Subject: Digital micro servo for swashplate control

We supply rotor heads and control sets to a large maker of model helicopters. We need a digital micro servo that moves the swashplate. Each helicopter takes three, which makes 30,000 servos a year. Our customer reopens prices every autumn, so we are aiming at €14 ex works.

The supply is 6.0 to 8.4 V DC, and the command is a 1 to 2 ms pulse with neutral at 1520 µs. At 8.4 V we need 0.39 N m at stall and 1,200°/s unloaded; at 6.0 V, 1,000°/s unloaded. In flight it carries 0.14 N m, or 1 kg at a ball link 14 mm from the axis, for eight minutes at up to 60 °C under the canopy. It turns 90° each way. A wrong signal or a jammed swashplate must not wreck it. Free play at the arm should stay within 1°. The helicopters fly in dry weather only.

Our frame is made for the usual 23 × 12 mm body. The servo goes in tilted, lead end first, between two rails 24 mm apart in a bay 12.5 mm wide. Two 2 mm screws, 28.5 mm apart, hold its flanges. We have 36 mm over the flanges, 23 mm of depth below their seats and 38 mm of height in all, arm and arm screw included. The whole servo may weigh 20 g.

Please include an arm with 1.6 mm holes for our ball links, 11.5 and 14 mm from the axis. The receiver is 120 mm away and has 0.64 mm square pins at 2.54 mm pitch.

From our visit we know that you have presswork, board assembly, turning, plastic and metal injection moulding, die casting, heat treatment, extrusion with sawing and milling, hobbing from module 0.3, bore grinding from 3 mm, anodising, film cutting and spring winding. You also have regular suppliers for motors, bearings, sensors, pins, screws and connectors.

**Design reasoning**

**Torque against speed**

The brief pulls the gear ratio both ways. Stall torque wants a high ratio, and 1,000°/s at the lowest supply wants a low one. So I choose the motor first.

With walls of about 1 mm, a 12 mm body takes a 10 mm motor. Lying down, the motor would need a gear that turns the drive through 90°. Standing up, it drives plain spur gears. An iron-cored motor is cheaper, but its heavier rotor is slower to reverse, and a brushless one needs a dearer three-phase drive. I take a brushed coreless motor, 10 × 12 mm, with 38,000 rpm and 4.2 mN m at 8.4 V.

I assume 90 % efficiency per mesh over four meshes, 0.66 in all. Torque then needs at least 0.39 / (0.0042 × 0.66) = 141 : 1. At 6.0 V the motor runs free at 27,100 rpm, and 1,000°/s is 167 rpm, so the ratio may not pass 162 : 1. I settle on 155 : 1.

**Four meshes in a 12 mm body**

Three meshes would need 5.4 : 1 each. A last wheel of 54 teeth at module 0.35 would be 19 mm across, and the gear room is 10.2 mm wide. Four meshes fit: 9:41 and 11:44 at module 0.2, 10:34 at 0.25 and 10:25 at 0.35. The faces grow from 0.7 to 2.7 mm as the torque rises. The output wheel is 9.1 mm over its tips.

In one line, the four centre distances add up to 22.1 mm, too long for a 23 mm body. I fold the train back on itself. The first and third compound gears share a middle pin, and the second turns on a pin above the motor pinion. From that second pin to the output is now 11.6 mm.

The third wheel has a tip radius of 4.4 mm, and its pin stands 6.125 mm from the output axis. Above the output wheel it would hit the 5 mm shaft. Below, the shaft necks down to about 3 mm and leaves 0.18 mm, so the third wheel passes underneath.

At stall the last mesh carries 0.39 / 0.004375 = 89 N. I estimate 1,500 MPa on its flanks, which calls for hardened steel. Our hobbing starts at module 0.3, and a hob cutting the pinion would run into the wheel beside it. Separate wheels and pinions would add parts and press joints. At 30,000 a year I mould each compound gear in one piece from 42CrMo4 powder, with its bore. The output gear is moulded in 420 stainless steel, and its two bearing journals are finished to size.

The compound gears run on bought needle rollers of 1.2 and 1.0 mm. We can't grind bores this small after hardening. Sized before it, they would need 0.03 mm of play to absorb the distortion, and the arm would have 1.4° of free play. So they are moulded 0.04 mm smaller, and an outside shop hones them after hardening. That leaves 0.005 to 0.01 mm of play on rollers bought in one size sort, at most 0.002 mm under size.

The ball link pulls with 0.39 / 0.014 = 28 N. Taken at the arm's blade, that is about 5.4 mm above the middle of the upper bearing. With the tooth force in the same direction, that bearing sees about 114 N, and about 3 N more for each millimetre that the ball stands above the blade. A plain bush is cheaper, but its wear would add to the free play. I use two ball bearings, 5 × 8 × 2 and 2.5 × 6 × 1.8 mm. One as thin as the upper has a static rating of only about 120 N, and the 0.43 N m I calculate for a stall brings 114 × 0.43 / 0.39 = 126 N. So the upper bearing and its seat must grow before release. How high will your ball stand above the blade?

**Getting heat out without an all-metal case**

At 0.14 N m the motor draws about a third of its 2.1 A stall current. Through 4 ohms that is about 1.9 W. A fully moulded case would trap it, and an all-aluminium one means three machined pieces, which is hard to fit into the price. So only the middle of the case is aluminium, where a 10.1 mm cradle wraps most of the way round the motor. It is a slice of hollow 6063 extrusion, milled from both ends, anodised and then grooved. Five grooves, 0.5 mm deep, add about a third to the surface of the flats. Behind them the wall at the motor is down to 0.45 mm.

The covers are moulded. The top one is glass-filled PA6, because it holds the upper bearing, the pin ends and the flanges. The bottom one carries just the board, the grommet and the screw heads, so plain PA6 will do. Four 1.4 × 22 mm screws pass up through the case and cut 4.9 mm of thread in the top cover.

**One deck for all the lower ends**

The pins, the lower bearing, the motor's nose and the potentiometer must line up with one another. Machining their seats into the aluminium would mean many small cuts. Instead a moulded deck of PA6-GF30 holds them all. Eight crush ribs centre it in the case, and its rim also enters the top cover. Brass bushes spread the load of the middle pin into the nylon.

**Wrong signals and jams**

A potentiometer under the deck keys straight into the output gear, so the control loop closes around the gears' play. A lug on the output gear meets solid stops in the deck at 100° each way, 10° beyond the working range. At stall it presses with 107 N on 0.93 × 1.9 mm, or 61 MPa. That is without impact, so the firmware must brake the output before the stops.

A jammed motor turns 8.4² / 4 = 17.6 W into heat. Its 0.7 g rotor, taken as copper, then warms by about 65 K a second, so the firmware must cut the drive within one second, and sooner after a hot flight.

The board lies flat in the bottom cover, held down by a foam pad. Three fine wires from the potentiometer and two from the motor reach it with loops of slack. No wire crosses the moving joint. The three-core lead leaves through a rubber grommet and runs about 140 mm to its plug.

**Assembly and service**

The bushed middle pin, the second pin and the lower bearing go into the deck, and the deck goes into the case. The motor, with its pinion bonded on, enters from below and is bonded in. The four gears drop straight in from above. The top cover follows, and the deck's posts guide it before the pins reach their bushes. Then the servo is turned over for the potentiometer, the foam, the soldered board with its cover, and the screws. Four screws open it again for new gears. The bonded motor is not meant to be replaced.

**Against the brief**

- Body and bay: met. 23 × 12 mm between rails 24 mm apart, and 12.1 mm over the seal sticker in a 12.5 mm bay. The grommet stands out 3.2 mm at the lead end, 15 mm below the flange seats, so it slips under the rail as the servo is tilted in, where the case spans √(23² + 5²) = 23.5 mm.
- Flanges: met. 32.2 of 36 mm long, 20.2 of 23 mm of depth below the seats, 2.1 mm holes 28.5 mm apart.
- Height: met. 33.5 of 38 mm to the top of the arm screw.
- Mass: met. 17.5 g; the arm and its screw add about half a gram, which makes 18 of 20 g.
- Stall torque: 0.43 N m by calculation; to be tested, as it rests on the assumed efficiency.
- Unloaded speed: 1,470°/s at 8.4 V and 1,050°/s at 6.0 V by calculation. The margin at 6.0 V is only 5 %, so to be tested. A start from rest adds about 10 ms, and at 0.14 N m the speed at 8.4 V falls to about 990°/s.
- 0.14 N m for eight minutes at 60 °C: missed. I expect it to need moving air. Under the canopy that isn't assured, and your bay leaves only about 0.2 mm on each side of the case. So before release the canopy needs an opening and the bay's walls need windows beside the aluminium, their sizes to be found in a test at this load and heat. Are they there, or can you and your customer add them?
- Travel: met, 90° each way.
- Wrong signal or jam: not met yet, as a stall overloads the upper bearing. The stops and the cut-off are to be tested. There is no slip clutch, so a crash loads the teeth and the upper bearing directly.
- Free play: to be tested. The teeth give 0.6°. The float on the pins would be about 0.8° with 0.03 mm of play, and the honed bores have at most 0.01 mm: 0.6° + 0.8° × 0.01 / 0.03 = 0.9°. The ball bearings' clearance, the pins' slip of up to 0.007 mm in their upper bushes and the scatter of teeth and centre distances come on top and may use up the last 0.1°, so the play at the arm is still to be measured. If it exceeds 1°, the output mesh, with 0.33° the largest share, must be tightened. The honing has to be quoted, and it weighs on the €14.
- Supply and command: to be tested with the finished board and firmware.
- Lead, plug and link holes: met. 140 mm of lead for 120 mm, 2.54 mm pitch for 0.64 mm pins, 1.6 mm holes at 11.5 and 14 mm.
- Dry weather: met. The seams are unsealed, and the grooves open into the screw passages, so it must stay dry.
- €14: not costed; the honing and the bought parts need quotes before release. The moulded covers, the single aluminium piece, the brushed motor and the one-piece gears serve it.

The model doesn't have the larger upper bearing, the canopy's opening and the windows in the bay's walls yet.

design.py (build123d, millimetres) builds the pieces and their assembly, and ends with product, the parts list, where each made piece names the folder of its shop programs. Its other words: bodies: what moves as one, the first standing still; joins: how the copies of a body hold; joints: a tree, each at 0 in the pose drawn; stops: copies that meet at the end of a range; couples: gears, screws, belts and cables; cables: drawn only; order: each copy with the way it comes from, and how far; show: about six seconds of the product at work; beside: lies by the product; yearly: how many are made in a year; spec: the ratings, loads, sizes and flows of such a product; drives: what moves each axis; tools: tool points with their payload; tolerances: datums, sizes and fits that matter, by piece. Part 1 of 2:

FILE: design.py
"""Digital micro servo: 23 x 12 mm case, coreless motor, four spur meshes, ball-raced output."""
import functools
import math
from bisect import bisect
from collections import namedtuple

from build123d import *


# ---- Case: heights named _Z stand above the base
LENGTH, WIDTH = 23, 12
LOW_SEAM_Z, HIGH_SEAM_Z = 3.5, 18.2
CORNER_CHAMFER = 0.6
DRAFT = 0.5
SCREW_X, SCREW_Y = 10.3, 4.8
SCREW_D, SCREW_L, SCREW_PITCH = 1.4, 22, 0.45  # length and pitch
SCREW_HEAD_D, SCREW_HEAD_H = 2.2, 1.0
SCREW_SEAT_Z = 1.1
PASSAGE_D, TRAY_HOLE_D = 1.6, 1.5
PILOT_HOLE_D, PILOT_RUN_OUT = 1.2, 0.6  # for thread-forming screws
REBATE_L, REBATE_W, REBATE_R = 21.5, 10.2, 4  # locates deck and covers
REBATE_PLAY, LEAD_IN, INSIDE_R = 0.1, 0.2, 0.3

# ---- Gear train
# Each wheel is moulded in one piece with its pinion, as the shop's hobs start at module 0.3
# The pinion is shifted out and the wheel in; the backlash comes off the wheel; the wheel lies on the heading from its pinion.
Mesh = namedtuple("Mesh", "module teeth shift addenda pressure_angle backlash heading")
MOTOR_MESH = Mesh(0.2, (9, 41), 0.5, (0.8, 1.05), 20, 0.05, 0)
SECOND_MESH = Mesh(0.2, (11, 44), 0.35, (0.9, 1.0), 20, 0.05, 180)
THIRD_MESH = Mesh(0.25, (10, 34), 0.3, (0.9, 0.9), 25, 0.03, 0)
OUTPUT_MESH = Mesh(0.35, (10, 25), 0.4, (0.9, 0.95), 25, 0.025, 0)
PINION, WHEEL = 0, 1
TIP_CLEARANCE = 0.07


def centre_distance(mesh):
    return mesh.module * sum(mesh.teeth) / 2


def tip_radius(mesh, member):
    return mesh.module * (mesh.teeth[member] / 2 + mesh.addenda[member] + (mesh.shift, -mesh.shift)[member])


OUTPUT_X = 6
MIDDLE_X = OUTPUT_X - centre_distance(OUTPUT_MESH)
SECOND_X = MIDDLE_X - centre_distance(THIRD_MESH)
MOTOR_X = MIDDLE_X - centre_distance(MOTOR_MESH)
FIRST_Z, SECOND_Z, THIRD_Z = 17.05, 19.3, 20.3  # undersides of the compound gears
FIRST_FACE, SECOND_FACE, THIRD_FACE = 0.7, 0.8, 1.6
FIRST_H, SECOND_H, THIRD_H = THIRD_Z - FIRST_Z, 2.7, 4.5
FIRST_HUB_D, FIRST_HUB_H = 2.8, 1.3
END_PLAY, PIN_PLAY, BORE_LEAD = 0.15, 0.005, 0.15  # the pins are bought, so the running play lies in the gears' bores
BORE_BAND = 0.003  # over size only; the compound gears' bores are moulded 0.04 smaller and honed after hardening
MIDDLE_PIN_D, MIDDLE_PIN_L = 1.2, 10  # carries 130 N at stall
SECOND_PIN_D, SECOND_PIN_L = 1.0, 5.8
MOTOR_PINION_Z, MOTOR_PINION_H, MOTOR_PINION_HUB, MOTOR_PINION_PLAY = 16.45, 1.4, (2.4, 0.4), 0.02

# ---- Pin bushes: (outside, length, bore). The pins are pressed in below and slip in above
PIN_GRIP, PIN_SLIP = 0.02, 0.005  # the grip alone holds the middle pin up, and the needle rollers are up to 0.002 under size
DECK_BUSH = (3.6, 1.0, MIDDLE_PIN_D - PIN_GRIP)
MIDDLE_BUSH = (3.0, 1.35, MIDDLE_PIN_D + PIN_SLIP)  # presses on its seat with 90 N, 23 MPa, at stall
SECOND_BUSH = (2.2, 1.35, SECOND_PIN_D + PIN_SLIP)
BUSH_TAPER, BUSH_TAPER_L, BUSH_WALL, BUSH_LEDGE, SEAT_LEAD = 0.06, 0.12, 0.9, 0.35, 0.1
NYLON_GRIP, NYLON_STRAIN = 0.03, 0.01  # of the knurled bushes, the bearings and the second pin; the strain limits it in small seats

# ---- Output gear and its bearings: (bore, outside, width)
UPPER_BEARING, LOWER_BEARING = (5, 8, 2), (2.5, 6, 1.8)  # MR85 and 682X
UPPER_BEARING_Z, LOWER_BEARING_Z = 25.2, 15.1
RING_T, TRACK_DEPTH, BALL_D, BALL_PLAY = 0.45, 0.15, 0.8, 0.015  # of the inner rings
OUTPUT_WHEEL_Z, OUTPUT_FACE = 22.1, 2.7
NECK_D, SHOULDER_D = 3.0, 5.6
UPPER_JOURNAL_D, LOWER_JOURNAL_D = UPPER_BEARING[0] - 0.004, LOWER_BEARING[0] - 0.004  # g5
OUTPUT_PLAY, RING_RELIEF_H = 0.05, 0.1  # along the shaft
SPLINE_Z, SPLINE_TOP_Z = 27.6, 31.3
SPLINE_D, SPLINE_ROOT_D, SPLINE_TEETH, SPLINE_CHAMFER = 4.95, 4.35, 20, 0.4
SPLINE_LAND, SPLINE_VALLEY = 0.2, 0.15  # shares of one pitch
THREAD_D, THREAD_PITCH, THREAD_DEPTH, THREAD_HOLE_DEPTH = 2, 0.4, 4.6, 5.8  # M2, depths
COUNTERSINK_D = 2.5
SOCKET_DEPTH, SOCKET_PLAY, CHIP_ROOM = 1.7, 0.02, 0.6  # takes the potentiometer's shaft
FINISHING_STOCK, JOURNAL_LEAD = 0.1, 0.3
LUG_RADII, LUG_ANGLE, LUG_H = (1.4, 2.85, 4.1), 24, 5  # travel stop
TRAVEL, OVERRUN = 90, 10  # each way: the controller's range, and from there to the stops; it brakes within 5

# ---- Bottom cover
TRAY_CORNER_R, TRAY_EDGE_R = 0.5, 0.25  # the corner radius blends the chamfer
TRAY_ROOM_L, TRAY_FLOOR, TRAY_LEDGE = 19.8, 0.9, 0.5
RELIEF_R = 1.4
LIP_H, LIP_FROM_X, LIP_FROM_Y = 0.7, 8.2, 2.9

# ---- Middle case
CASE_H = HIGH_SEAM_Z - LOW_SEAM_Z
GROOVES, GROOVE_W, GROOVE_PITCH, GROOVE_FIRST = 5, 1.1, 2.25, 2.6
GROOVE_DEPTH, GROOVE_CORNER_R = 0.5, 4.5
CRADLE_D = 10.1
POCKET_FROM_X, POCKET_TO_X, POCKET_W, POCKET_RADII = -0.9, 10.4, 9.8, (1.6, 4.5)
LOW_REBATE_DEPTH = 0.8
RECESS_Z, RECESS_L = 15.6, 18  # clears the deck's floor

# ---- Gear deck
DECK_Z, DECK_RIM_Z, DECK_WALL = 16.5, 19.0, 0.8
FLOOR_PLAY, WELL_Z, END_WELL_Z, WELL_PLAY = 0.15, 16.9, 17.4, 0.15
CRUSH_RIB_R, CRUSH_RIB_H, CRUSH_RIB_GRIP = 0.4, 1.5, 0.04  # eight ribs centre it in the case
POST_X, POST_L, POST_W, POST_TOP_Z = 2.8, 1.4, 0.9, 21.5  # four posts lead the top cover
CLAMP_RIB_T, CLAMP_NIP = 0.6, 0.045  # the cover's ribs press on them
HOOD_D, HOOD_ROOF_Z, COLLAR_D, SECOND_PIN_Z, NOSE_PLAY = 4.8, 18.0, 2.2, 18.25, 0.02
BEARING_BOSS_D, POT_BOSS_D = 7.6, 2.8
GATE_X, GATE_PAD_D = 1.5, 1.6  # the gate's scar lies clear of all that fits

# ---- Top cover
TAB_Z, TAB_T, TAB_SPAN, TAB_CORNER_R, TAB_EDGE_R = 20.2, 1.6, 32.2, 1.3, 0.4
TAB_ROOT_R, TAB_HOLE_PITCH, TAB_HOLE_D = 0.3, 28.5, 2.1
CROWN_X, CROWN_Z, ROOF_RADII = 4, 26.9, (104, 44)  # arcs toward the label end and the lead end
COVER_CORNER_R, COVER_EDGE_R = 0.9, 0.8
ROOF_T = 1.1
BOSS_D, BOSS_TOP_Z, BOSS_EDGE_R, BOSS_ROOT_R, BOSS_HOLE_D = 9.6, 28.0, 0.6, 0.3, 5.2
PAD_END_X, PAD_W, PAD_TOP_Z, PAD_EDGE_R = -1.3, 1.8, 27.05, 0.12
ROOM_CORNER_R, SEAT_BOSS_D, RING_RELIEF_D, PIN_RELIEF_D = 5.0, 11, 6.2, 1.2
SEAT_BOSS_Z, CROSS_RIB_T, RIM_CLEARANCE = 25.0, 0.8, 0.1
LABEL_X, LABEL_L, LABEL_W, LABEL_R, LABEL_T = -7.0, 6.0, 9.7, 0.7, 0.15
LABEL_DEPTH, LABEL_MARGIN = 0.2, 0.15
SEAL_X, SEAL_Z, SEAL_W, SEAL_H, SEAL_R, SEAL_T = -8.4, 2.6, 4.2, 4.7, 0.3, 0.1

# ---- Motor, potentiometer and board
MOTOR_D, MOTOR_L, MOTOR_FACE_Z = 10, 12, 15.7
MOTOR_NOSE_D, MOTOR_NOSE_H, MOTOR_SHAFT_D = 3, 0.6, 0.8
WINDING_D, WINDING_T = 8.4, 0.45
MOTOR_TAG_R, MOTOR_TAG_ANGLES, MOTOR_TAG_D, MOTOR_TAG_H = 3.7, (35, -55), 0.6, 0.35
POT_Z, POT_D, POT_H = 12.7, 7.6, 3.6
POT_COLLAR_D, POT_COLLAR_H, POT_EAR_T = 4.5, 0.5, 0.6
POT_FLOAT = 0.3  # round its collar and screws: it centres on the output gear before they are tightened
POT_SHAFT_D, POT_SHAFT_L, POT_FLAT = 1.5, 3.9, 0.4
POT_SLIT_W, POT_SLIT_L, POT_SPREAD = 0.25, 3, 0.04  # the shaft's two legs spring against the socket with 3 N
POT_SCREW_X, POT_SCREW_Y, POT_SCREW_L, POT_SCREW_HEAD_D, POT_SCREW_HEAD_H = 2.2, 3.3, 3.5, 2.0, 0.6
POT_TAGS, POT_TAG_L = [(-1.4, 2.9), (0, 2.9), (1.4, 2.9)], 1.2
BOARD_Z, BOARD_T, BOARD_L, BOARD_W, BOARD_END_X = 1.6, 0.8, 19.5, 9.9, 9.5
LEAD_PAD_X, LEAD_PAD_PITCH, LEAD_HOLE_D = 7.9, 1.5, 0.7
POT_PADS, MOTOR_PADS, WIRE_HOLE_D = [(3.4, -3.8), (4.7, -3.8), (6.0, -3.8)], [(2.05, 3.9), (2.05, -3.9)], 0.5
INSULATOR_D, INSULATOR_T, INSULATOR_HOLE_D = 10, 0.08, 1.2
FOAM_X, FOAM_W, FOAM_H, FOAM_R, FOAM_SINK = 4.6, 4, 7, 0.5, 0.05  # drawn free; squeezed to 5.7 on the controller, it presses with 1 N

# ---- Lead, grommet and plug
LEAD_Z, CORE_D, WIRE_D = 3.0, 1.2, 0.5
GROMMET_W, GROMMET_H, GROMMET_FLANGE, GROMMET_EDGE_R = 5.5, 3.9, 1.3, 0.2
NOSE_ROOT, NOSE_TIP, NOSE_L, GROMMET_R = (5.0, 3.3), (4.7, 2.4), 1.9, 0.5
NOTCH_W, NOTCH_H, GROMMET_GROOVE, GROMMET_KEEPER = 4.6, 2.4, 0.9, 0.9
GROMMET_SQUEEZE = 0.3  # the notch closes the neck onto the lead by a fifth of its rubber
WIRE_BEND_R = 1.6
PLUG_L, PLUG_W, PLUG_T, PLUG_PITCH = 14, 7.9, 2.6, 2.54  # JR-type, for 0.64 square pins
PLUG_COLLAR_L, PLUG_COLLAR_W, PLUG_NOSE_L, PLUG_WINDOW_L, PLUG_LATCH_L = 4.2, 8.6, 4.6, 1.6, 3.2
PLUG_MOUTH_W, PLUG_MOUTH_LEAD = 1, 0.35
CONTACT_W, CONTACT_L, PLUG_FRONT_T = 1.6, 11, 1
PLUG_AT, COIL_AT, COIL_R, COIL_HEADING = (22, -34.5), (30, -22.5), 12, -32
LEAD_RUN = [(18.5, -1.0, 2.6, -22), (23.5, -3.7, 2.7, COIL_HEADING)]  # x, y, z and heading
COIL_RUN = [(0, 2.8), (85, 2.6), (170, 2.3), (255, 1.6), (340, 0.7), (425, 0.7), (508, PLUG_T / 2)]  # turn and z

# ---- Arm, supplied loose with its screw
ARM_HUB_D, ARM_HUB_H, ARM_T, ARM_EDGE_R = 7.5, 4.6, 1.9, 0.25
ARM_RIM_RADII, ARM_RIM_H, ARM_BLEND_R = (3.45, 3.25), 0.4, 0.15
ARM_HOLES, ARM_HOLE_D, ARM_TIP_X, ARM_TIP_R = (11.5, 14), 1.6, 14.3, 2.5
ARM_SOCKET_DEPTH, ARM_SOCKET_GRIP = 3.0, 0.04  # snug on the spline
ARM_RECESS_D, ARM_RECESS_DEPTH, ARM_BORE_D = 5.8, 0.6, 2.2
ARM_SCREW_L, ARM_SCREW_HEAD_D, ARM_SCREW_HEAD_H, ARM_SCREW_KEY = 5, 4.6, 1.2, 1.5
ARM_AT, ARM_HEADING, ARM_SCREW_AT = (0, -33), 148, (-11, -34)

UP = (Align.CENTER, Align.CENTER, Align.MIN)
DOWN = (Align.CENTER, Align.CENTER, Align.MAX)
FLIP = Rot(180, 0, 0)
SCREW_PLACES = [(sx * SCREW_X, sy * SCREW_Y) for sx in (-1, 1) for sy in (-1, 1)]
POT_SCREW_PLACES = [(POT_SCREW_X, sy * POT_SCREW_Y) for sy in (-1, 1)]
POST_PLACES = [(sx * POST_X, sy * (REBATE_W - REBATE_PLAY - POST_W) / 2) for sx in (-1, 1) for sy in (-1, 1)]
DECK_BUSH_Z = FIRST_Z - DECK_BUSH[1]
MIDDLE_BUSH_Z = THIRD_Z + THIRD_H + END_PLAY
SECOND_BUSH_Z = SECOND_Z + SECOND_H + END_PLAY
LABEL_TILT = math.degrees(math.asin((CROWN_X - LABEL_X) / ROOF_RADII[0]))


def level(z):
    return Plane.XY.offset(z)


def polar(radius, degrees):
    return radius * math.cos(math.radians(degrees)), radius * math.sin(math.radians(degrees))


def roof_z(x):
    radius = ROOF_RADII[x > CROWN_X]
    return CROWN_Z - radius + math.sqrt(radius**2 - (x - CROWN_X) ** 2)


MOTOR_TAGS = [polar(MOTOR_TAG_R, angle) for angle in MOTOR_TAG_ANGLES]
LABEL_PLACE = Location((LABEL_X, 0, roof_z(LABEL_X) - LABEL_DEPTH), (0, -LABEL_TILT, 0))


# ---- Shared outlines
def gear_outline(mesh, member):
    """Involute spur teeth with fully rounded roots. A tooth of the pinion faces a gap of the wheel."""
    teeth, shift, alpha = mesh.teeth[member], (mesh.shift, -mesh.shift)[member], math.radians(mesh.pressure_angle)
    pitch_r, step = mesh.module * teeth / 2, 360 / teeth
    base_r, tip_r = pitch_r * math.cos(alpha), tip_radius(mesh, member)
    root_r = centre_distance(mesh) - tip_radius(mesh, 1 - member) - TIP_CLEARANCE
    thickness = mesh.module * (math.pi / 2 + 2 * shift * math.tan(alpha)) - (0, mesh.backlash)[member]

    def lean(radius):
        return math.acos(min(base_r / radius, 1))

    def half(radius):
        return math.degrees(thickness / (2 * pitch_r) + math.tan(alpha) - alpha - math.tan(lean(radius)) + lean(radius))

    def bottom(radius):
        """How deep an arc reaches that leaves both flanks of a gap smoothly at this radius."""
        gap = math.radians(step / 2 - half(radius))
        return radius * (math.cos(lean(radius)) - math.sin(gap)) / math.cos(lean(radius) + gap)

    radii = [root_r + (tip_r - root_r) * k / 100 for k in range(100)]
    foot_r = radii[bisect([bottom(r) for r in radii], root_r)]
    start_r = max(foot_r, base_r)
    flank = [start_r + (tip_r - start_r) * (k / 5) ** 1.5 for k in range(6)]
    with BuildSketch(mode=Mode.PRIVATE) as outline:
        with BuildLine():
            for middle in (mesh.heading + (0, 180 + step / 2)[member] + k * step for k in range(teeth)):
                for side in (-1, 1):
                    Spline(*[polar(r, middle + side * half(r)) for r in flank])
                    if foot_r < base_r:
                        Line(*[polar(r, middle + side * half(base_r)) for r in (foot_r, base_r)])
                ThreePointArc(*[polar(tip_r, middle + side * half(tip_r)) for side in (-1, 0, 1)])
                ThreePointArc(polar(foot_r, middle + half(foot_r)), polar(root_r, middle + step / 2), polar(foot_r, middle + step - half(foot_r)))
        make_face()
    return outline.sketch


def spline_outline(play=0.0):
    step = 360 / SPLINE_TEETH
    tip_r, root_r = (SPLINE_D + play) / 2, (SPLINE_ROOT_D + play) / 2
    tooth = [(tip_r, -SPLINE_LAND / 2), (tip_r, SPLINE_LAND / 2), (root_r, (1 - SPLINE_VALLEY) / 2), (root_r, (1 + SPLINE_VALLEY) / 2)]
    with BuildSketch(mode=Mode.PRIVATE) as outline:
        Polygon(*[polar(r, (k + share) * step) for k in range(SPLINE_TEETH) for r, share in tooth], align=None)
    return outline.sketch


def flatted_outline(diameter, flat):
    """The potentiometer's shaft and its socket; flat is the depth of the flat."""
    with BuildSketch(mode=Mode.PRIVATE) as outline:
        Circle(diameter / 2)
        with Locations((diameter / 2 - flat, 0)):
            Rectangle(diameter, diameter, align=(Align.MIN, Align.CENTER), mode=Mode.SUBTRACT)
    return outline.sketch


def lead_outline():
    with BuildSketch(mode=Mode.PRIVATE) as outline:
        SlotOverall(3 * CORE_D, CORE_D)
    return outline.sketch


def case_outline():
    with BuildSketch(mode=Mode.PRIVATE) as outline:
        Rectangle(LENGTH, WIDTH)
        chamfer(outline.vertices(), CORNER_CHAMFER)
    return outline.sketch


def pocket_outline():
    with BuildSketch(mode=Mode.PRIVATE) as outline:
        with Locations((POCKET_FROM_X, 0)):
            Rectangle(POCKET_TO_X - POCKET_FROM_X, POCKET_W, align=(Align.MIN, Align.CENTER))
        fillet(outline.vertices().group_by(Axis.X)[0], POCKET_RADII[0])
        fillet(outline.vertices().group_by(Axis.X)[-1], POCKET_RADII[1])
    return outline.sketch


def spigot_outline(inset=0.0):
    """What enters a rebate of the middle case."""
    with BuildSketch(mode=Mode.PRIVATE) as outline:
        less = REBATE_PLAY + 2 * inset
        RectangleRounded(REBATE_L - less, REBATE_W - less, REBATE_R - less / 2)
    return outline.sketch


def cut_lead_in(diameter, size=LEAD_IN):
    """Chamfers the mouth of a seat that reaches up from the current location."""
    Cone(diameter / 2 + size, diameter / 2 - size, 2 * size, align=UP, mode=Mode.SUBTRACT)


def cut_press_seat(diameter, depth, lead_in):
    """A blind seat in nylon that reaches up from the current location."""
    grip = min(NYLON_GRIP, NYLON_STRAIN * diameter)
    Cylinder((diameter - grip) / 2, depth, align=UP, mode=Mode.SUBTRACT)
    cut_lead_in(diameter, lead_in)


def under_roof(drop=0.0):
    """All that lies under the top cover's arched roof, lowered by drop."""
    reach = LENGTH / 2 + 1
    with BuildPart(mode=Mode.PRIVATE) as room:
        with BuildSketch(Plane.XZ):
            with BuildLine():
                for end in (-reach, reach):
                    ThreePointArc(*[(x, roof_z(x) - drop) for x in (CROWN_X, (CROWN_X + end) / 2, end)])
                Polyline((-reach, roof_z(-reach) - drop), (-reach, 0), (reach, 0), (reach, roof_z(reach) - drop))
            make_face()
        extrude(amount=WIDTH, both=True)
    return room.part


# ---- Case. Its four pieces share one origin, the middle of the base.
@functools.cache
def bottom_cover_body():
    with BuildPart(mode=Mode.PRIVATE) as body:
        with BuildSketch(level(LOW_SEAM_Z)) as rim:
            add(case_outline())
            fillet(rim.vertices(), TRAY_CORNER_R)
        extrude(amount=-LOW_SEAM_Z, taper=DRAFT)
        with BuildSketch():  # corner reliefs for the screw heads
            with Locations(*[(x + math.copysign(RELIEF_R, x), y + math.copysign(RELIEF_R, y)) for x, y in SCREW_PLACES]):
                RectangleRounded(4 * RELIEF_R, 4 * RELIEF_R, RELIEF_R)
        extrude(amount=SCREW_SEAT_Z, mode=Mode.SUBTRACT)
        fillet(body.edges().group_by(Axis.Z)[0], TRAY_EDGE_R)
    return body.part


def make_bottom_cover():
    with BuildPart() as cover:
        add(bottom_cover_body())
        with BuildSketch(level(LOW_SEAM_Z)):  # four lips enter the middle case
            add(spigot_outline())
            Rectangle(2 * LIP_FROM_X, WIDTH, mode=Mode.SUBTRACT)
            Rectangle(LENGTH, 2 * LIP_FROM_Y, mode=Mode.SUBTRACT)
            with Locations((MOTOR_X, 0)):
                Circle(REBATE_W / 2, mode=Mode.SUBTRACT)
        extrude(amount=LIP_H)
        with BuildSketch(level(BOARD_Z)):
            SlotOverall(TRAY_ROOM_L, REBATE_W)
        extrude(amount=LOW_SEAM_Z, mode=Mode.SUBTRACT)
        with BuildSketch(level(TRAY_FLOOR)):  # leaves a ledge for the board
            SlotOverall(TRAY_ROOM_L - 2 * TRAY_LEDGE, REBATE_W - 2 * TRAY_LEDGE)
        extrude(amount=LOW_SEAM_Z, mode=Mode.SUBTRACT)
        fillet(cover.edges().filter_by_position(Axis.Z, TRAY_FLOOR - 0.01, TRAY_FLOOR + 0.01).filter_by(Plane.XY), INSIDE_R)
        with Locations((LENGTH / 2, 0, LEAD_Z - NOTCH_H / 2)):  # grommet's notch
            Box(4 * GROMMET_GROOVE, NOTCH_W, LOW_SEAM_Z, align=UP, mode=Mode.SUBTRACT)
        with Locations((LENGTH / 2 - GROMMET_GROOVE, 0, LEAD_Z - GROMMET_H / 2)):  # slot for its inner flange
            Box(2 * GROMMET_KEEPER, 2 * LIP_FROM_Y, LOW_SEAM_Z, align=(Align.MAX, Align.CENTER, Align.MIN), mode=Mode.SUBTRACT)
        with Locations(*SCREW_PLACES):
            Hole(TRAY_HOLE_D / 2)
    return cover.part


def make_middle_case():
    with BuildPart() as case:
        with BuildSketch(level(LOW_SEAM_Z)):
            add(case_outline())
            add(pocket_outline(), mode=Mode.SUBTRACT)
            with Locations((MOTOR_X, 0)):
                Circle(CRADLE_D / 2, mode=Mode.SUBTRACT)
            with Locations(*SCREW_PLACES):
                Circle(PASSAGE_D / 2, mode=Mode.SUBTRACT)
        extrude(amount=CASE_H)
        with BuildSketch(level(DECK_Z)):
            RectangleRounded(REBATE_L, REBATE_W, REBATE_R)
        extrude(amount=HIGH_SEAM_Z - DECK_Z, mode=Mode.SUBTRACT)
        with BuildSketch(level(RECESS_Z)):
            RectangleRounded(RECESS_L, POCKET_W, REBATE_R)
        extrude(amount=DECK_Z - RECESS_Z, mode=Mode.SUBTRACT)
        with BuildSketch(level(LOW_SEAM_Z)):
            RectangleRounded(REBATE_L, REBATE_W, REBATE_R)
        extrude(amount=LOW_REBATE_DEPTH, mode=Mode.SUBTRACT)
        with Locations((LENGTH / 2, 0, LEAD_Z)):  # grommet's notch
            Box(4 * GROMMET_GROOVE, NOTCH_W, NOTCH_H, mode=Mode.SUBTRACT)
        with BuildSketch(*[level(LOW_SEAM_Z + GROOVE_FIRST + k * GROOVE_PITCH) for k in range(GROOVES)]):  # cooling grooves
            Rectangle(LENGTH + 1, WIDTH + 1)
            RectangleRounded(LENGTH - 2 * GROOVE_DEPTH, WIDTH - 2 * GROOVE_DEPTH, GROOVE_CORNER_R, mode=Mode.SUBTRACT)
        extrude(amount=GROOVE_W, mode=Mode.SUBTRACT)
    return case.part


def make_gear_deck():
    well_r = tip_radius(MOTOR_MESH, WHEEL) + WELL_PLAY
    stop_angle = TRAVEL + OVERRUN + LUG_ANGLE / 2
    with BuildPart() as deck:
        with BuildSketch(level(DECK_Z)):
            add(spigot_outline())
        extrude(amount=DECK_RIM_Z - DECK_Z)
        chamfer(deck.edges().group_by(Axis.Z)[0], LEAD_IN)
        chamfer(deck.edges().group_by(Axis.Z)[-1], LEAD_IN / 2)
        run_x, run_y, reach = REBATE_L / 2 - REBATE_R, REBATE_W / 2 - REBATE_R, REBATE_R + CRUSH_RIB_GRIP - CRUSH_RIB_R
        with Locations((0, 0, DECK_Z + LEAD_IN)):  # crush ribs, on the sides and the ends
            for pitch_x, pitch_y in ((run_x, run_y + reach), (run_x + reach, run_y)):
                with GridLocations(2 * pitch_x, 2 * pitch_y, 2, 2):
                    Cylinder(CRUSH_RIB_R, CRUSH_RIB_H - LEAD_IN, align=UP)
                    Cone(CRUSH_RIB_R - LEAD_IN, CRUSH_RIB_R, LEAD_IN, align=DOWN)
        with BuildSketch(level(MOTOR_FACE_Z)):  # floor, which the motor stands against
            with Locations((FLOOR_PLAY - RECESS_L / 2, 0)):
                RectangleRounded(RECESS_L / 2 + POCKET_TO_X - 2 * FLOOR_PLAY, POCKET_W - 2 * FLOOR_PLAY, POCKET_RADII[1] - FLOOR_PLAY, align=(Align.MIN, Align.CENTER))
        extrude(amount=DECK_Z - MOTOR_FACE_Z)
        with BuildSketch(level(POT_Z)):  # bosses for the lower bearing and the potentiometer
            with Locations((OUTPUT_X, 0)):
                Circle(BEARING_BOSS_D / 2)
            for x, y in POT_SCREW_PLACES:
                SlotCenterPoint(((x + OUTPUT_X) / 2, y / 2), (x, y), POT_BOSS_D)
            SlotCenterPoint(((GATE_X + OUTPUT_X) / 2, 0), (GATE_X, 0), GATE_PAD_D)
        extrude(amount=MOTOR_FACE_Z - POT_Z)

        with BuildSketch(level(END_WELL_Z)):  # leaves a hood over the motor pinion
            add(spigot_outline(DECK_WALL))
            with Locations((-POST_X - POST_L / 2 - LEAD_IN, 0)):
                Rectangle(LENGTH, WIDTH, align=(Align.MIN, Align.CENTER), mode=Mode.SUBTRACT)
            with Locations((MOTOR_X, 0)):
                Circle(HOOD_D / 2, mode=Mode.SUBTRACT)
        extrude(amount=DECK_RIM_Z - END_WELL_Z, mode=Mode.SUBTRACT)
        with BuildSketch(level(WELL_Z)):
            with Locations((OUTPUT_X, 0)):  # the lug's track, which ends at two solid stops
                Circle(LUG_RADII[2] + WELL_PLAY / 2)
                Polygon((0, 0), polar(WIDTH, stop_angle), (-WIDTH, 0), polar(WIDTH, -stop_angle), align=None, mode=Mode.SUBTRACT)
                Circle(LOWER_BEARING[1] / 2 + SEAT_LEAD + WELL_PLAY / 2)
            with Locations((MIDDLE_X, 0)):  # the first wheel drops straight in, past the hood
                Circle(well_r)
        extrude(amount=DECK_RIM_Z - WELL_Z, mode=Mode.SUBTRACT)
        with Locations((SECOND_X, 0, DECK_RIM_Z)):  # thrust collar under the second gear
            Cylinder(COLLAR_D / 2, SECOND_Z - DECK_RIM_Z, align=UP)
        with BuildSketch(level(DECK_RIM_Z - LEAD_IN)):  # posts, between the wheels
            with Locations(*POST_PLACES):
                Rectangle(POST_L, POST_W)
        extrude(amount=POST_TOP_Z - DECK_RIM_Z + LEAD_IN)
        chamfer(deck.edges().group_by(Axis.Z)[-1].filter_by(Axis.X).sort_by(lambda e: abs(e.center().Y))[4:], 1.5 * LEAD_IN)

        with Locations((MOTOR_X, 0, MOTOR_FACE_Z)):
            Cylinder((MOTOR_NOSE_D + NOSE_PLAY) / 2, HOOD_ROOF_Z - MOTOR_FACE_Z, align=UP, mode=Mode.SUBTRACT)
            cut_lead_in(MOTOR_NOSE_D)
        with Locations(Pos(SECOND_X, 0, SECOND_Z) * FLIP):
            cut_press_seat(SECOND_PIN_D, SECOND_Z - SECOND_PIN_Z, SEAT_LEAD)
        with Locations(Pos(MIDDLE_X, 0, WELL_Z) * FLIP):
            cut_press_seat(DECK_BUSH[0], WELL_Z - DECK_BUSH_Z, SEAT_LEAD)
            Cylinder(DECK_BUSH[0] / 2 - BUSH_LEDGE, WELL_Z - MOTOR_FACE_Z, align=UP, mode=Mode.SUBTRACT)
        with Locations(Pos(OUTPUT_X, 0, WELL_Z) * FLIP):
            cut_press_seat(LOWER_BEARING[1], WELL_Z - LOWER_BEARING_Z, SEAT_LEAD)
            Cylinder((POT_COLLAR_D + POT_FLOAT) / 2, WELL_Z - POT_Z, align=UP, mode=Mode.SUBTRACT)
        with Locations(*[(x, y, POT_Z) for x, y in POT_SCREW_PLACES]):
            Cylinder(PILOT_HOLE_D / 2, POT_SCREW_L - POT_EAR_T + PILOT_RUN_OUT, align=UP, mode=Mode.SUBTRACT)
            cut_lead_in(PILOT_HOLE_D)
    return deck.part


@functools.cache
def top_cover_body():
    tab_top = TAB_Z + TAB_T
    with BuildPart(mode=Mode.PRIVATE) as body:
        with BuildSketch(level(TAB_Z)):
            RectangleRounded(LENGTH, WIDTH, COVER_CORNER_R)
        extrude(amount=BOSS_TOP_Z - TAB_Z, taper=DRAFT)
        add(under_roof(), mode=Mode.INTERSECT)
        fillet([e for e in body.edges() if e.bounding_box().min.Z > tab_top and not (abs(e.center().X - CROWN_X) < 0.01 and abs(e.center().Y) < 1)], COVER_EDGE_R)

        with BuildPart() as tabs:
            with BuildSketch(level(TAB_Z)):
                RectangleRounded(TAB_SPAN, WIDTH, TAB_CORNER_R)
            extrude(amount=TAB_T, taper=DRAFT)
            fillet(tabs.edges().group_by(Axis.Z)[-1], TAB_EDGE_R)
        roots = [e for e in body.edges() if abs(e.center().Z - tab_top) < 0.01 and abs(e.center().Y) < 1]
        fillet([e for e in roots if abs(e.center().X) < LENGTH / 2], TAB_ROOT_R)
        with BuildPart() as boss:
            with Locations((OUTPUT_X, 0, UPPER_BEARING_Z)):
                Cylinder(BOSS_D / 2, BOSS_TOP_Z - UPPER_BEARING_Z, align=UP)
            fillet(boss.edges().group_by(Axis.Z)[-1], BOSS_EDGE_R)
        on_boss = lambda e: all(abs(math.hypot((e @ t).X - OUTPUT_X, (e @ t).Y) - BOSS_D / 2) < 0.01 for t in (0, 0.5, 1))
        fillet([e for e in body.edges() if on_boss(e) and e.bounding_box().max.Z < CROWN_Z + 0.1], BOSS_ROOT_R)
        with BuildPart() as pad:  # thickens the roof over the middle pin
            with BuildSketch(level(UPPER_BEARING_Z)):
                SlotCenterPoint((OUTPUT_X / 2, 0), (PAD_END_X + PAD_W / 2, 0), PAD_W)
            extrude(amount=PAD_TOP_Z - UPPER_BEARING_Z)
            fillet(pad.edges().group_by(Axis.Z)[-1], PAD_EDGE_R)
        with BuildSketch(level(HIGH_SEAM_Z)):
            add(case_outline())
        extrude(amount=TAB_Z - HIGH_SEAM_Z)
    return body.part


def make_top_cover():
    second_boss_z = SECOND_BUSH_Z + END_PLAY
    with BuildPart() as cover:
        add(top_cover_body())
        with BuildPart(mode=Mode.SUBTRACT):  # gear room
            with BuildSketch(level(DECK_RIM_Z + RIM_CLEARANCE)):
                RectangleRounded(REBATE_L, REBATE_W, ROOM_CORNER_R)
            extrude(amount=CROWN_Z - DECK_RIM_Z, taper=DRAFT)
            add(under_roof(ROOF_T), mode=Mode.INTERSECT)
            with BuildSketch(level(SEAT_BOSS_Z)):  # bosses for the upper bearing and the middle pin, tied to both walls
                with Locations((OUTPUT_X, 0)):
                    Circle(SEAT_BOSS_D / 2)
                    Rectangle(WIDTH, WIDTH, align=(Align.MIN, Align.CENTER))
                with Locations((MIDDLE_X, 0)):
                    Circle(MIDDLE_BUSH[0] / 2 + BUSH_WALL)
                    Rectangle(CROSS_RIB_T, WIDTH)
            extrude(amount=ROOF_T, mode=Mode.SUBTRACT)
            with Locations((SECOND_X, 0, second_boss_z)):  # boss for the second pin
                Cylinder(SECOND_BUSH[0] / 2 + BUSH_WALL, CROWN_Z - second_boss_z, align=UP, mode=Mode.SUBTRACT)
            with BuildSketch(level(POST_TOP_Z - CLAMP_NIP)):  # ribs that clamp the deck by its posts
                with Locations(*[(x, y + math.copysign(POST_W / 2, y)) for x, y in POST_PLACES]):
                    Rectangle(CLAMP_RIB_T, 2 * POST_W)
            extrude(amount=CROWN_Z - POST_TOP_Z, taper=-DRAFT, mode=Mode.SUBTRACT)
        with BuildSketch(level(HIGH_SEAM_Z)):  # takes the deck's rim
            RectangleRounded(REBATE_L, REBATE_W, REBATE_R)
        extrude(amount=DECK_RIM_Z + RIM_CLEARANCE - HIGH_SEAM_Z, mode=Mode.SUBTRACT)

        with Locations((OUTPUT_X, 0, SEAT_BOSS_Z)):
            seat_depth = UPPER_BEARING_Z + UPPER_BEARING[2] - SEAT_BOSS_Z
            cut_press_seat(UPPER_BEARING[1], seat_depth, SEAT_LEAD)
            Cylinder(RING_RELIEF_D / 2, seat_depth + RING_RELIEF_H, align=UP, mode=Mode.SUBTRACT)  # clears the inner ring
            Cylinder(BOSS_HOLE_D / 2, BOSS_TOP_Z - SEAT_BOSS_Z, align=UP, mode=Mode.SUBTRACT)
        with Locations((MIDDLE_X, 0, SEAT_BOSS_Z)):
            cut_press_seat(MIDDLE_BUSH[0], MIDDLE_BUSH_Z + MIDDLE_BUSH[1] - SEAT_BOSS_Z, SEAT_LEAD)
        with Locations((SECOND_X, 0, second_boss_z)):
            cut_press_seat(SECOND_BUSH[0], SECOND_BUSH_Z + SECOND_BUSH[1] - second_boss_z, SEAT_LEAD)
            Cylinder(PIN_RELIEF_D / 2, SECOND_PIN_Z + SECOND_PIN_L + END_PLAY - second_boss_z, align=UP, mode=Mode.SUBTRACT)
        with Locations(*[(x, y, HIGH_SEAM_Z) for x, y in SCREW_PLACES]):
            Cylinder(PILOT_HOLE_D / 2, SCREW_SEAT_Z + SCREW_L + PILOT_RUN_OUT - HIGH_SEAM_Z, align=UP, mode=Mode.SUBTRACT)
        with GridLocations(TAB_HOLE_PITCH, 0, 2, 1):
            Hole(TAB_HOLE_D / 2)
        with BuildSketch(Plane(LABEL_PLACE)):
            RectangleRounded(LABEL_L + 2 * LABEL_MARGIN, LABEL_W + 2 * LABEL_MARGIN, LABEL_R + LABEL_MARGIN)
        extrude(amount=1, dir=(0, 0, 1), mode=Mode.SUBTRACT)
    return cover.part


def make_label():
    with BuildPart() as label:
        with BuildSketch():
            RectangleRounded(LABEL_L, LABEL_W, LABEL_R)
        extrude(amount=LABEL_T)
    return label.part


def make_seal_sticker():
    with BuildPart() as seal:  # ends at the base's edge instead of wrapping under it
        with BuildSketch():
            RectangleRounded(SEAL_W, SEAL_H, SEAL_R)
        extrude(amount=SEAL_T)
    return seal.part


def make_grommet():
    """Its origin lies on the lead's axis, at the case's end face."""
    with BuildPart() as grommet:
        with BuildSketch(Plane.YZ):
            RectangleRounded(GROMMET_W, GROMMET_H, GROMMET_R)
        extrude(amount=GROMMET_FLANGE)
        fillet(grommet.edges().group_by(Axis.X)[-1], GROMMET_EDGE_R)
        with BuildSketch(Plane.YZ.offset(GROMMET_FLANGE)):
            RectangleRounded(*NOSE_ROOT, GROMMET_R)
        with BuildSketch(Plane.YZ.offset(GROMMET_FLANGE + NOSE_L)):
            RectangleRounded(*NOSE_TIP, GROMMET_R)
        loft()
        fillet(grommet.edges().group_by(Axis.X)[-1], GROMMET_EDGE_R)
        with BuildSketch(Plane.YZ):
            Rectangle(NOTCH_W, NOTCH_H + GROMMET_SQUEEZE)
        extrude(amount=-GROMMET_GROOVE - GROMMET_KEEPER)
        with Locations((-GROMMET_GROOVE, 0, -GROMMET_H / 2)):  # inner flange, held in the bottom cover
            Box(GROMMET_KEEPER, GROMMET_W, LOW_SEAM_Z - LEAD_Z + GROMMET_H / 2, align=(Align.MAX, Align.CENTER, Align.MIN))
        with BuildSketch(Plane.YZ):
            add(lead_outline())
        extrude(amount=GROMMET_FLANGE + NOSE_L, both=True, mode=Mode.SUBTRACT)
    return grommet.part


# ---- Gears
def cut_bore(diameter, height):
    Cylinder(diameter / 2, height, align=UP, mode=Mode.SUBTRACT)
    cut_lead_in(diameter, BORE_LEAD)


def make_motor_pinion():
    """Bonded with retaining compound, flush with the shaft's tip, so that the motor takes no pressing force."""
    hub_d, hub_h = MOTOR_PINION_HUB
    with BuildPart() as pinion:
        Cylinder(hub_d / 2, hub_h, align=UP)
        with BuildSketch(level(hub_h)):
            add(gear_outline(MOTOR_MESH, PINION))
        extrude(amount=MOTOR_PINION_H - hub_h)
        cut_bore(MOTOR_SHAFT_D + MOTOR_PINION_PLAY, MOTOR_PINION_H)
    return pinion.part


def compound_gear(driven_mesh, face, driving_mesh, height, pin_d, hub_h=0):
    with BuildPart() as gear:
        with BuildSketch():
            add(gear_outline(driven_mesh, WHEEL))
        extrude(amount=face)
        if hub_h:
            Cylinder(FIRST_HUB_D / 2, face + hub_h, align=UP)
        with BuildSketch(level(face + hub_h)):
            add(gear_outline(driving_mesh, PINION))
        extrude(amount=height - face - hub_h)
        cut_bore(pin_d + PIN_PLAY, height)
    return gear.part


def make_first_gear():
    return compound_gear(MOTOR_MESH, FIRST_FACE, SECOND_MESH, FIRST_H, MIDDLE_PIN_D, FIRST_HUB_H)


def make_second_gear():
    return compound_gear(SECOND_MESH, SECOND_FACE, THIRD_MESH, SECOND_H, SECOND_PIN_D)


def make_third_gear():
    return compound_gear(THIRD_MESH, THIRD_FACE, OUTPUT_MESH, THIRD_H, MIDDLE_PIN_D)


def make_output_gear(as_moulded=False):
    """Heights as in the case. As moulded, it has no thread, and stock on the journals and in the socket."""
    stock = FINISHING_STOCK if as_moulded else 0
    neck_z = LOWER_BEARING_Z + LOWER_BEARING[2]
    wheel_top, shoulder_z = OUTPUT_WHEEL_Z + OUTPUT_FACE, UPPER_BEARING_Z - OUTPUT_PLAY
    socket_d = POT_SHAFT_D + SOCKET_PLAY
    with BuildPart() as gear:
        with BuildSketch(level(SPLINE_Z)):
            add(spline_outline())
        extrude(amount=SPLINE_TOP_Z - SPLINE_Z, taper=DRAFT)
        with BuildSketch(Plane.XZ):  # lead-in for the arm
            Polygon((SPLINE_D / 2 - SPLINE_CHAMFER, SPLINE_TOP_Z), (SPLINE_D / 2 + SPLINE_CHAMFER, SPLINE_TOP_Z - 2 * SPLINE_CHAMFER), (SPLINE_D / 2 + SPLINE_CHAMFER, SPLINE_TOP_Z), align=None)
        revolve(axis=Axis.Z, mode=Mode.SUBTRACT)

        low_r, high_r = LOWER_JOURNAL_D / 2 + stock, UPPER_JOURNAL_D / 2 + stock
        neck_flare = (OUTPUT_WHEEL_Z - neck_z) * math.tan(math.radians(DRAFT))
        with BuildSketch(Plane.XZ):  # journals, neck and shoulder
            Polygon((0, LOWER_BEARING_Z), ((LOWER_BEARING[0] - JOURNAL_LEAD) / 2, LOWER_BEARING_Z), (low_r, LOWER_BEARING_Z + JOURNAL_LEAD), (low_r, neck_z),
                    (NECK_D / 2, neck_z), (NECK_D / 2 + neck_flare, OUTPUT_WHEEL_Z), (SHOULDER_D / 2, wheel_top), (SHOULDER_D / 2, shoulder_z),
                    (high_r, shoulder_z), (high_r, SPLINE_Z - LEAD_IN), ((SPLINE_D + UPPER_BEARING[0]) / 4, SPLINE_Z), (0, SPLINE_Z), align=None)
        revolve(axis=Axis.Z)
        with BuildSketch(level(OUTPUT_WHEEL_Z)):
            add(gear_outline(OUTPUT_MESH, WHEEL))
        extrude(amount=OUTPUT_FACE)
        with BuildSketch(level(OUTPUT_WHEEL_Z)):  # stop lug
            inner, waist, outer = LUG_RADII
            Polygon(polar(inner, -LUG_ANGLE), polar(waist, -LUG_ANGLE / 2), polar(outer, -LUG_ANGLE / 2), polar(outer, LUG_ANGLE / 2), polar(waist, LUG_ANGLE / 2), polar(inner, LUG_ANGLE), align=None)
        extrude(amount=-LUG_H, taper=DRAFT)
        with BuildSketch(level(LOWER_BEARING_Z)):
            add(flatted_outline(socket_d - stock, POT_FLAT))
        extrude(amount=SOCKET_DEPTH, mode=Mode.SUBTRACT)
        with BuildSketch(level(LOWER_BEARING_Z)):
            add(flatted_outline(socket_d - FINISHING_STOCK, POT_FLAT))
        extrude(amount=SOCKET_DEPTH + CHIP_ROOM, mode=Mode.SUBTRACT)
        with Locations((0, 0, LOWER_BEARING_Z)):  # the mouth's cone runs out on the flat
            Cone(socket_d / 2 + BORE_LEAD, socket_d / 2 - POT_FLAT - FINISHING_STOCK, BORE_LEAD + POT_FLAT + FINISHING_STOCK, align=UP, mode=Mode.SUBTRACT)
        if not as_moulded:
            with Locations((0, 0, SPLINE_TOP_Z)):
                CounterSinkHole(THREAD_D / 2, COUNTERSINK_D / 2, THREAD_DEPTH, 90)
                Cylinder((THREAD_D - THREAD_PITCH) / 2, THREAD_HOLE_DEPTH, align=DOWN, mode=Mode.SUBTRACT)
    return gear.part


def pin_bush(outside, length, bore):
    """The pin enters at z = 0; the other end leads into the seat."""
    with BuildPart() as bush:  # the knurl outside is drawn plain
        Cylinder(outside / 2, length - BUSH_TAPER_L, align=UP)
        with Locations((0, 0, length)):
            Cone(outside / 2, outside / 2 - BUSH_TAPER, BUSH_TAPER_L, align=DOWN)
        Hole(bore / 2)
        cut_lead_in(bore)
    return bush.part


def make_deck_bush():
    return pin_bush(*DECK_BUSH)


def make_middle_bush():
    return pin_bush(*MIDDLE_BUSH)


def make_second_bush():
    return pin_bush(*SECOND_BUSH)

def make_arm():
    arm_top = ARM_HUB_H - ARM_RIM_H
    with BuildPart() as arm:
        with BuildSketch(level(arm_top - ARM_T)):
            lean = math.degrees(math.acos((ARM_HUB_D / 2 - ARM_TIP_R) / ARM_TIP_X))
            (hx, hy), (tx, ty) = polar(ARM_HUB_D / 2, lean), polar(ARM_TIP_R, lean)
            with BuildLine():
                ThreePointArc((hx, hy), (-ARM_HUB_D / 2, 0), (hx, -hy))
                Line((hx, -hy), (ARM_TIP_X + tx, -ty))
                ThreePointArc((ARM_TIP_X + tx, -ty), (ARM_TIP_X + ARM_TIP_R, 0), (ARM_TIP_X + tx, ty))
                Line((ARM_TIP_X + tx, ty), (hx, hy))
            make_face()
        extrude(amount=ARM_T)
        fillet(arm.edges().group_by(Axis.Z)[-1], ARM_EDGE_R)
        Cylinder(ARM_HUB_D / 2, arm_top - ARM_T, align=UP)
        with Locations((0, 0, arm_top)):
            Cone(*ARM_RIM_RADII, ARM_RIM_H, align=UP)
        with Locations((0, 0, ARM_HUB_H)):
            CounterBoreHole(ARM_BORE_D / 2, ARM_RECESS_D / 2, ARM_RECESS_DEPTH)
        rim_edges = arm.edges().filter_by(GeomType.CIRCLE).filter_by(lambda e: e.center().Z > ARM_HUB_H - ARM_RECESS_DEPTH - 0.01 and e.radius > ARM_BORE_D)
        fillet([e for e in rim_edges if e.radius < ARM_RIM_RADII[1] + 0.01 and e.is_closed], ARM_BLEND_R)
        extrude(spline_outline(-ARM_SOCKET_GRIP), ARM_SOCKET_DEPTH, dir=(0, 0, 1), mode=Mode.SUBTRACT)
        cut_lead_in(SPLINE_D - LEAD_IN)
        with Locations(*[(x, 0) for x in ARM_HOLES]):
            Hole(ARM_HOLE_D / 2)
    return arm.part


def make_control_board():
    with BuildPart() as board:
        with BuildSketch():
            SlotOverall(BOARD_L, BOARD_W)
            with Locations((BOARD_END_X, 0)):
                Rectangle(2, BOARD_W, align=(Align.MIN, Align.CENTER), mode=Mode.SUBTRACT)
            with Locations(*[(LEAD_PAD_X, k * LEAD_PAD_PITCH) for k in (-1, 0, 1)]):
                Circle(LEAD_HOLE_D / 2, mode=Mode.SUBTRACT)
            with Locations(*POT_PADS, *MOTOR_PADS):
                Circle(WIRE_HOLE_D / 2, mode=Mode.SUBTRACT)
        extrude(amount=BOARD_T)
    return board.part


def make_insulator():
    with BuildPart() as film:  # keeps the board's parts off the motor's can
        with BuildSketch():
            Circle(INSULATOR_D / 2)
            with Locations(*MOTOR_TAGS):
                Circle(INSULATOR_HOLE_D / 2, mode=Mode.SUBTRACT)
        extrude(amount=INSULATOR_T)
    return film.part


def make_foam_pad():
    with BuildPart() as pad:  # stuck under the potentiometer, it holds the board down on its ledge
        with BuildSketch():
            RectangleRounded(FOAM_W, FOAM_W, FOAM_R)
        extrude(amount=FOAM_H)
    return pad.part


# ---- Bought parts
def winding_section(gap):
    """Half section of the motor's ironless cup."""
    outer, inner = WINDING_D / 2 + gap, WINDING_D / 2 - WINDING_T - gap
    bottom, web, top = 2 - MOTOR_L - gap, 2 + WINDING_T - MOTOR_L + gap, gap - 1
    return [(0, bottom), (outer, bottom), (outer, top), (inner, top), (inner, web), (0, web)]


def make_motor_can():
    """Its origin lies in the front face."""
    with BuildPart() as can:
        Cylinder(MOTOR_D / 2, MOTOR_L, align=DOWN)
        fillet(can.edges().group_by(Axis.Z)[-1], 0.4)
        Cylinder(MOTOR_NOSE_D / 2, MOTOR_NOSE_H, align=UP)
        with Locations((0, 0, -MOTOR_L)):  # the brush cap lies inside the rolled rim
            Cylinder(MOTOR_D / 2 - 0.4, 0.3, align=UP, mode=Mode.SUBTRACT)
        with Locations(*[(x, y, -MOTOR_L - MOTOR_TAG_H) for x, y in MOTOR_TAGS]):  # its two leads leave here
            Cylinder(MOTOR_TAG_D / 2, MOTOR_TAG_H + 0.3, align=UP)
        with BuildSketch(Plane.XZ):  # room for the winding, round the fixed magnet
            Polygon(*winding_section(0.15), align=None)
        revolve(axis=Axis.Z, mode=Mode.SUBTRACT)
        with Locations((0, 0, MOTOR_NOSE_H)):
            Cylinder(MOTOR_SHAFT_D / 2 + 0.02, MOTOR_L - 0.4, align=DOWN, mode=Mode.SUBTRACT)
    return can.part


def make_motor_rotor():
    tip = MOTOR_PINION_Z + MOTOR_PINION_H - MOTOR_FACE_Z
    with BuildPart() as rotor:
        with Locations((0, 0, tip)):
            Cylinder(MOTOR_SHAFT_D / 2, tip + MOTOR_L - 1.1, align=DOWN)
        chamfer(rotor.edges().group_by(Axis.Z)[-1], 0.08)
        with BuildSketch(Plane.XZ):
            Polygon(*winding_section(0), align=None)
        revolve(axis=Axis.Z)
    return rotor.part


def make_potentiometer_body():
    """Its origin lies on the shaft, in the mounting face."""
    ears = [(x - OUTPUT_X, y) for x, y in POT_SCREW_PLACES]
    with BuildPart() as body:
        Cylinder(POT_D / 2, POT_H, align=DOWN)
        Cylinder(POT_COLLAR_D / 2, POT_COLLAR_H, align=UP)
        with BuildSketch():
            for x, y in ears:
                SlotCenterPoint((x / 2, y / 2), (x, y), POT_BOSS_D - 0.2)
            with Locations(*ears):
                Circle((SCREW_D + POT_FLOAT) / 2, mode=Mode.SUBTRACT)
        extrude(amount=-POT_EAR_T)
        with Locations(*[(x, y, -POT_H) for x, y in POT_TAGS]):
            Box(0.7, 0.2, POT_TAG_L, align=DOWN)
        with Locations((0, 0, POT_COLLAR_H)):
            Cylinder(POT_SHAFT_D / 2 + 0.02, POT_H - 0.7, align=DOWN, mode=Mode.SUBTRACT)
    return body.part


def make_potentiometer_shaft():
    with BuildPart() as shaft:
        with Locations((0, 0, POT_COLLAR_H + 0.1)):
            Cylinder(POT_SHAFT_D / 2, POT_H - 0.7, align=DOWN)
        extrude(flatted_outline(POT_SHAFT_D, POT_FLAT - SOCKET_PLAY / 2 - POT_SPREAD), POT_SHAFT_L, dir=(0, 0, 1))
        chamfer(shaft.edges().group_by(Axis.Z)[-1], BORE_LEAD)
        with Locations((-POT_FLAT / 3, 0, POT_SHAFT_L)):
            Box(POT_SLIT_W, POT_SHAFT_D, POT_SLIT_L, align=DOWN, mode=Mode.SUBTRACT)
    return shaft.part


def ball_track(bore, width, play, mode):
    with Locations((0, 0, width / 2)):
        Torus((bore + BALL_D) / 2 + RING_T - TRACK_DEPTH, BALL_D / 2 + play, mode=mode)


def inner_ring(bore, outside, width):
    with BuildPart() as ring:
        Cylinder(bore / 2 + RING_T, width, align=UP)
        Hole(bore / 2)
        ball_track(bore, width, BALL_PLAY, Mode.SUBTRACT)
    return ring.part


def outer_ring(bore, outside, width):
    with BuildPart() as ring:  # its cage and balls are drawn as part of it
        Cylinder(outside / 2, width, align=UP)
        chamfer(ring.edges().filter_by(GeomType.CIRCLE), 0.1)
        with Locations((0, 0, 0), (0, 0, width)):
            Cylinder(outside / 2 - 0.4, 0.4, mode=Mode.SUBTRACT)
        Hole(bore / 2 + RING_T + 2 * BALL_PLAY)
        ball_track(bore, width, 0, Mode.ADD)
    return ring.part


def make_upper_bearing_inner():
    return inner_ring(*UPPER_BEARING)


def make_upper_bearing_outer():
    return outer_ring(*UPPER_BEARING)


def make_lower_bearing_inner():
    return inner_ring(*LOWER_BEARING)


def make_lower_bearing_outer():
    return outer_ring(*LOWER_BEARING)


def gear_pin(diameter, length):
    with BuildPart() as pin:
        Cylinder(diameter / 2, length, align=UP)
        chamfer(pin.edges().filter_by(GeomType.CIRCLE), 0.1)
    return pin.part


def make_middle_pin():
    return gear_pin(MIDDLE_PIN_D, MIDDLE_PIN_L)


def make_second_pin():
    return gear_pin(SECOND_PIN_D, SECOND_PIN_L)


def cross_head_screw(length, head_d, head_h):
    with BuildPart() as screw:
        Cylinder(head_d / 2, head_h, align=UP)
        fillet(screw.edges().group_by(Axis.Z)[-1], 0.35 * head_h)
        with BuildSketch(level(head_h)):
            Rectangle(0.6 * head_d, 0.3)
            Rectangle(0.3, 0.6 * head_d)
        extrude(amount=-0.6 * head_h, mode=Mode.SUBTRACT)
        Cylinder(SCREW_D / 2, length, align=DOWN)
        chamfer(screw.edges().group_by(Axis.Z)[0], 0.25)
    return screw.part


def make_case_screw():
    return cross_head_screw(SCREW_L, SCREW_HEAD_D, SCREW_HEAD_H)


def make_potentiometer_screw():
    return cross_head_screw(POT_SCREW_L, POT_SCREW_HEAD_D, POT_SCREW_HEAD_H)


def make_arm_screw():
    with BuildPart() as screw:
        with BuildSketch(Plane.XZ):
            with BuildLine():
                Polyline((ARM_SCREW_KEY * 0.7, ARM_SCREW_HEAD_H), (0, ARM_SCREW_HEAD_H), (0, 0), (ARM_SCREW_HEAD_D / 2, 0), (ARM_SCREW_HEAD_D / 2, 0.3))
                RadiusArc((ARM_SCREW_KEY * 0.7, ARM_SCREW_HEAD_H), (ARM_SCREW_HEAD_D / 2, 0.3), ARM_SCREW_HEAD_D / 2)
            make_face()
        revolve(axis=Axis.Z)
        with BuildSketch(level(ARM_SCREW_HEAD_H)):
            RegularPolygon(ARM_SCREW_KEY / 2, 6, major_radius=False)
        extrude(amount=-0.9, mode=Mode.SUBTRACT)
        Cylinder(THREAD_D / 2, ARM_SCREW_L, align=DOWN)
        chamfer(screw.edges().group_by(Axis.Z)[0], 0.2)
    return screw.part


def make_plug_housing():
    """The lead enters at x = 0, the pins at x = PLUG_L."""
    ways = [k * PLUG_PITCH for k in (-1, 0, 1)]
    window_x = PLUG_L - PLUG_NOSE_L
    with BuildPart() as housing:
        Box(PLUG_L, PLUG_W, PLUG_T, align=(Align.MIN, Align.CENTER, Align.MIN))
        chamfer(housing.edges().filter_by(Axis.X).group_by(Axis.Z)[0], 0.5)  # keys it in the receiver
        Box(PLUG_COLLAR_L, PLUG_COLLAR_W, PLUG_T, align=(Align.MIN, Align.CENTER, Align.MIN))
        with Locations(*[(0, y, PLUG_T / 2) for y in ways]):
            Box(PLUG_L - PLUG_FRONT_T, CONTACT_W, CONTACT_W, align=(Align.MIN, Align.CENTER, Align.CENTER), mode=Mode.SUBTRACT)
            Box(PLUG_L, PLUG_MOUTH_W, PLUG_MOUTH_W, align=(Align.MIN, Align.CENTER, Align.CENTER), mode=Mode.SUBTRACT)
        chamfer([e for mouth in housing.faces().sort_by(Axis.X)[-1].inner_wires() for e in mouth.edges()], PLUG_MOUTH_LEAD)
        with BuildSketch(level(PLUG_T)):  # windows, and slits that free the three latches
            with Locations((window_x, 0)):
                Rectangle(PLUG_WINDOW_L, 2 * PLUG_PITCH + CONTACT_W + 0.2, align=(Align.MAX, Align.CENTER))
            with Locations(*[(window_x, y + side * (CONTACT_W / 2 - 0.05)) for y in ways for side in (-1, 1)]):
                Rectangle(PLUG_WINDOW_L + PLUG_LATCH_L, 0.3, align=(Align.MAX, Align.CENTER))
        extrude(amount=-0.6, mode=Mode.SUBTRACT)
    return housing.part


def make_plug_contact():
    with BuildPart() as contact:
        Box(CONTACT_L, CONTACT_W, CONTACT_W, align=(Align.MIN, Align.CENTER, Align.CENTER))
        with Locations((CONTACT_L, 0, 0)):
            Box(5, 0.7, 0.7, align=(Align.MAX, Align.CENTER, Align.CENTER), mode=Mode.SUBTRACT)
        with BuildSketch(Plane.YZ):  # crimp barrel
            Circle(CORE_D / 2 + 0.02)
        extrude(amount=4, mode=Mode.SUBTRACT)
    return contact.part


PLUG_PLACE = Location((*PLUG_AT, 0), (0, 0, 180))
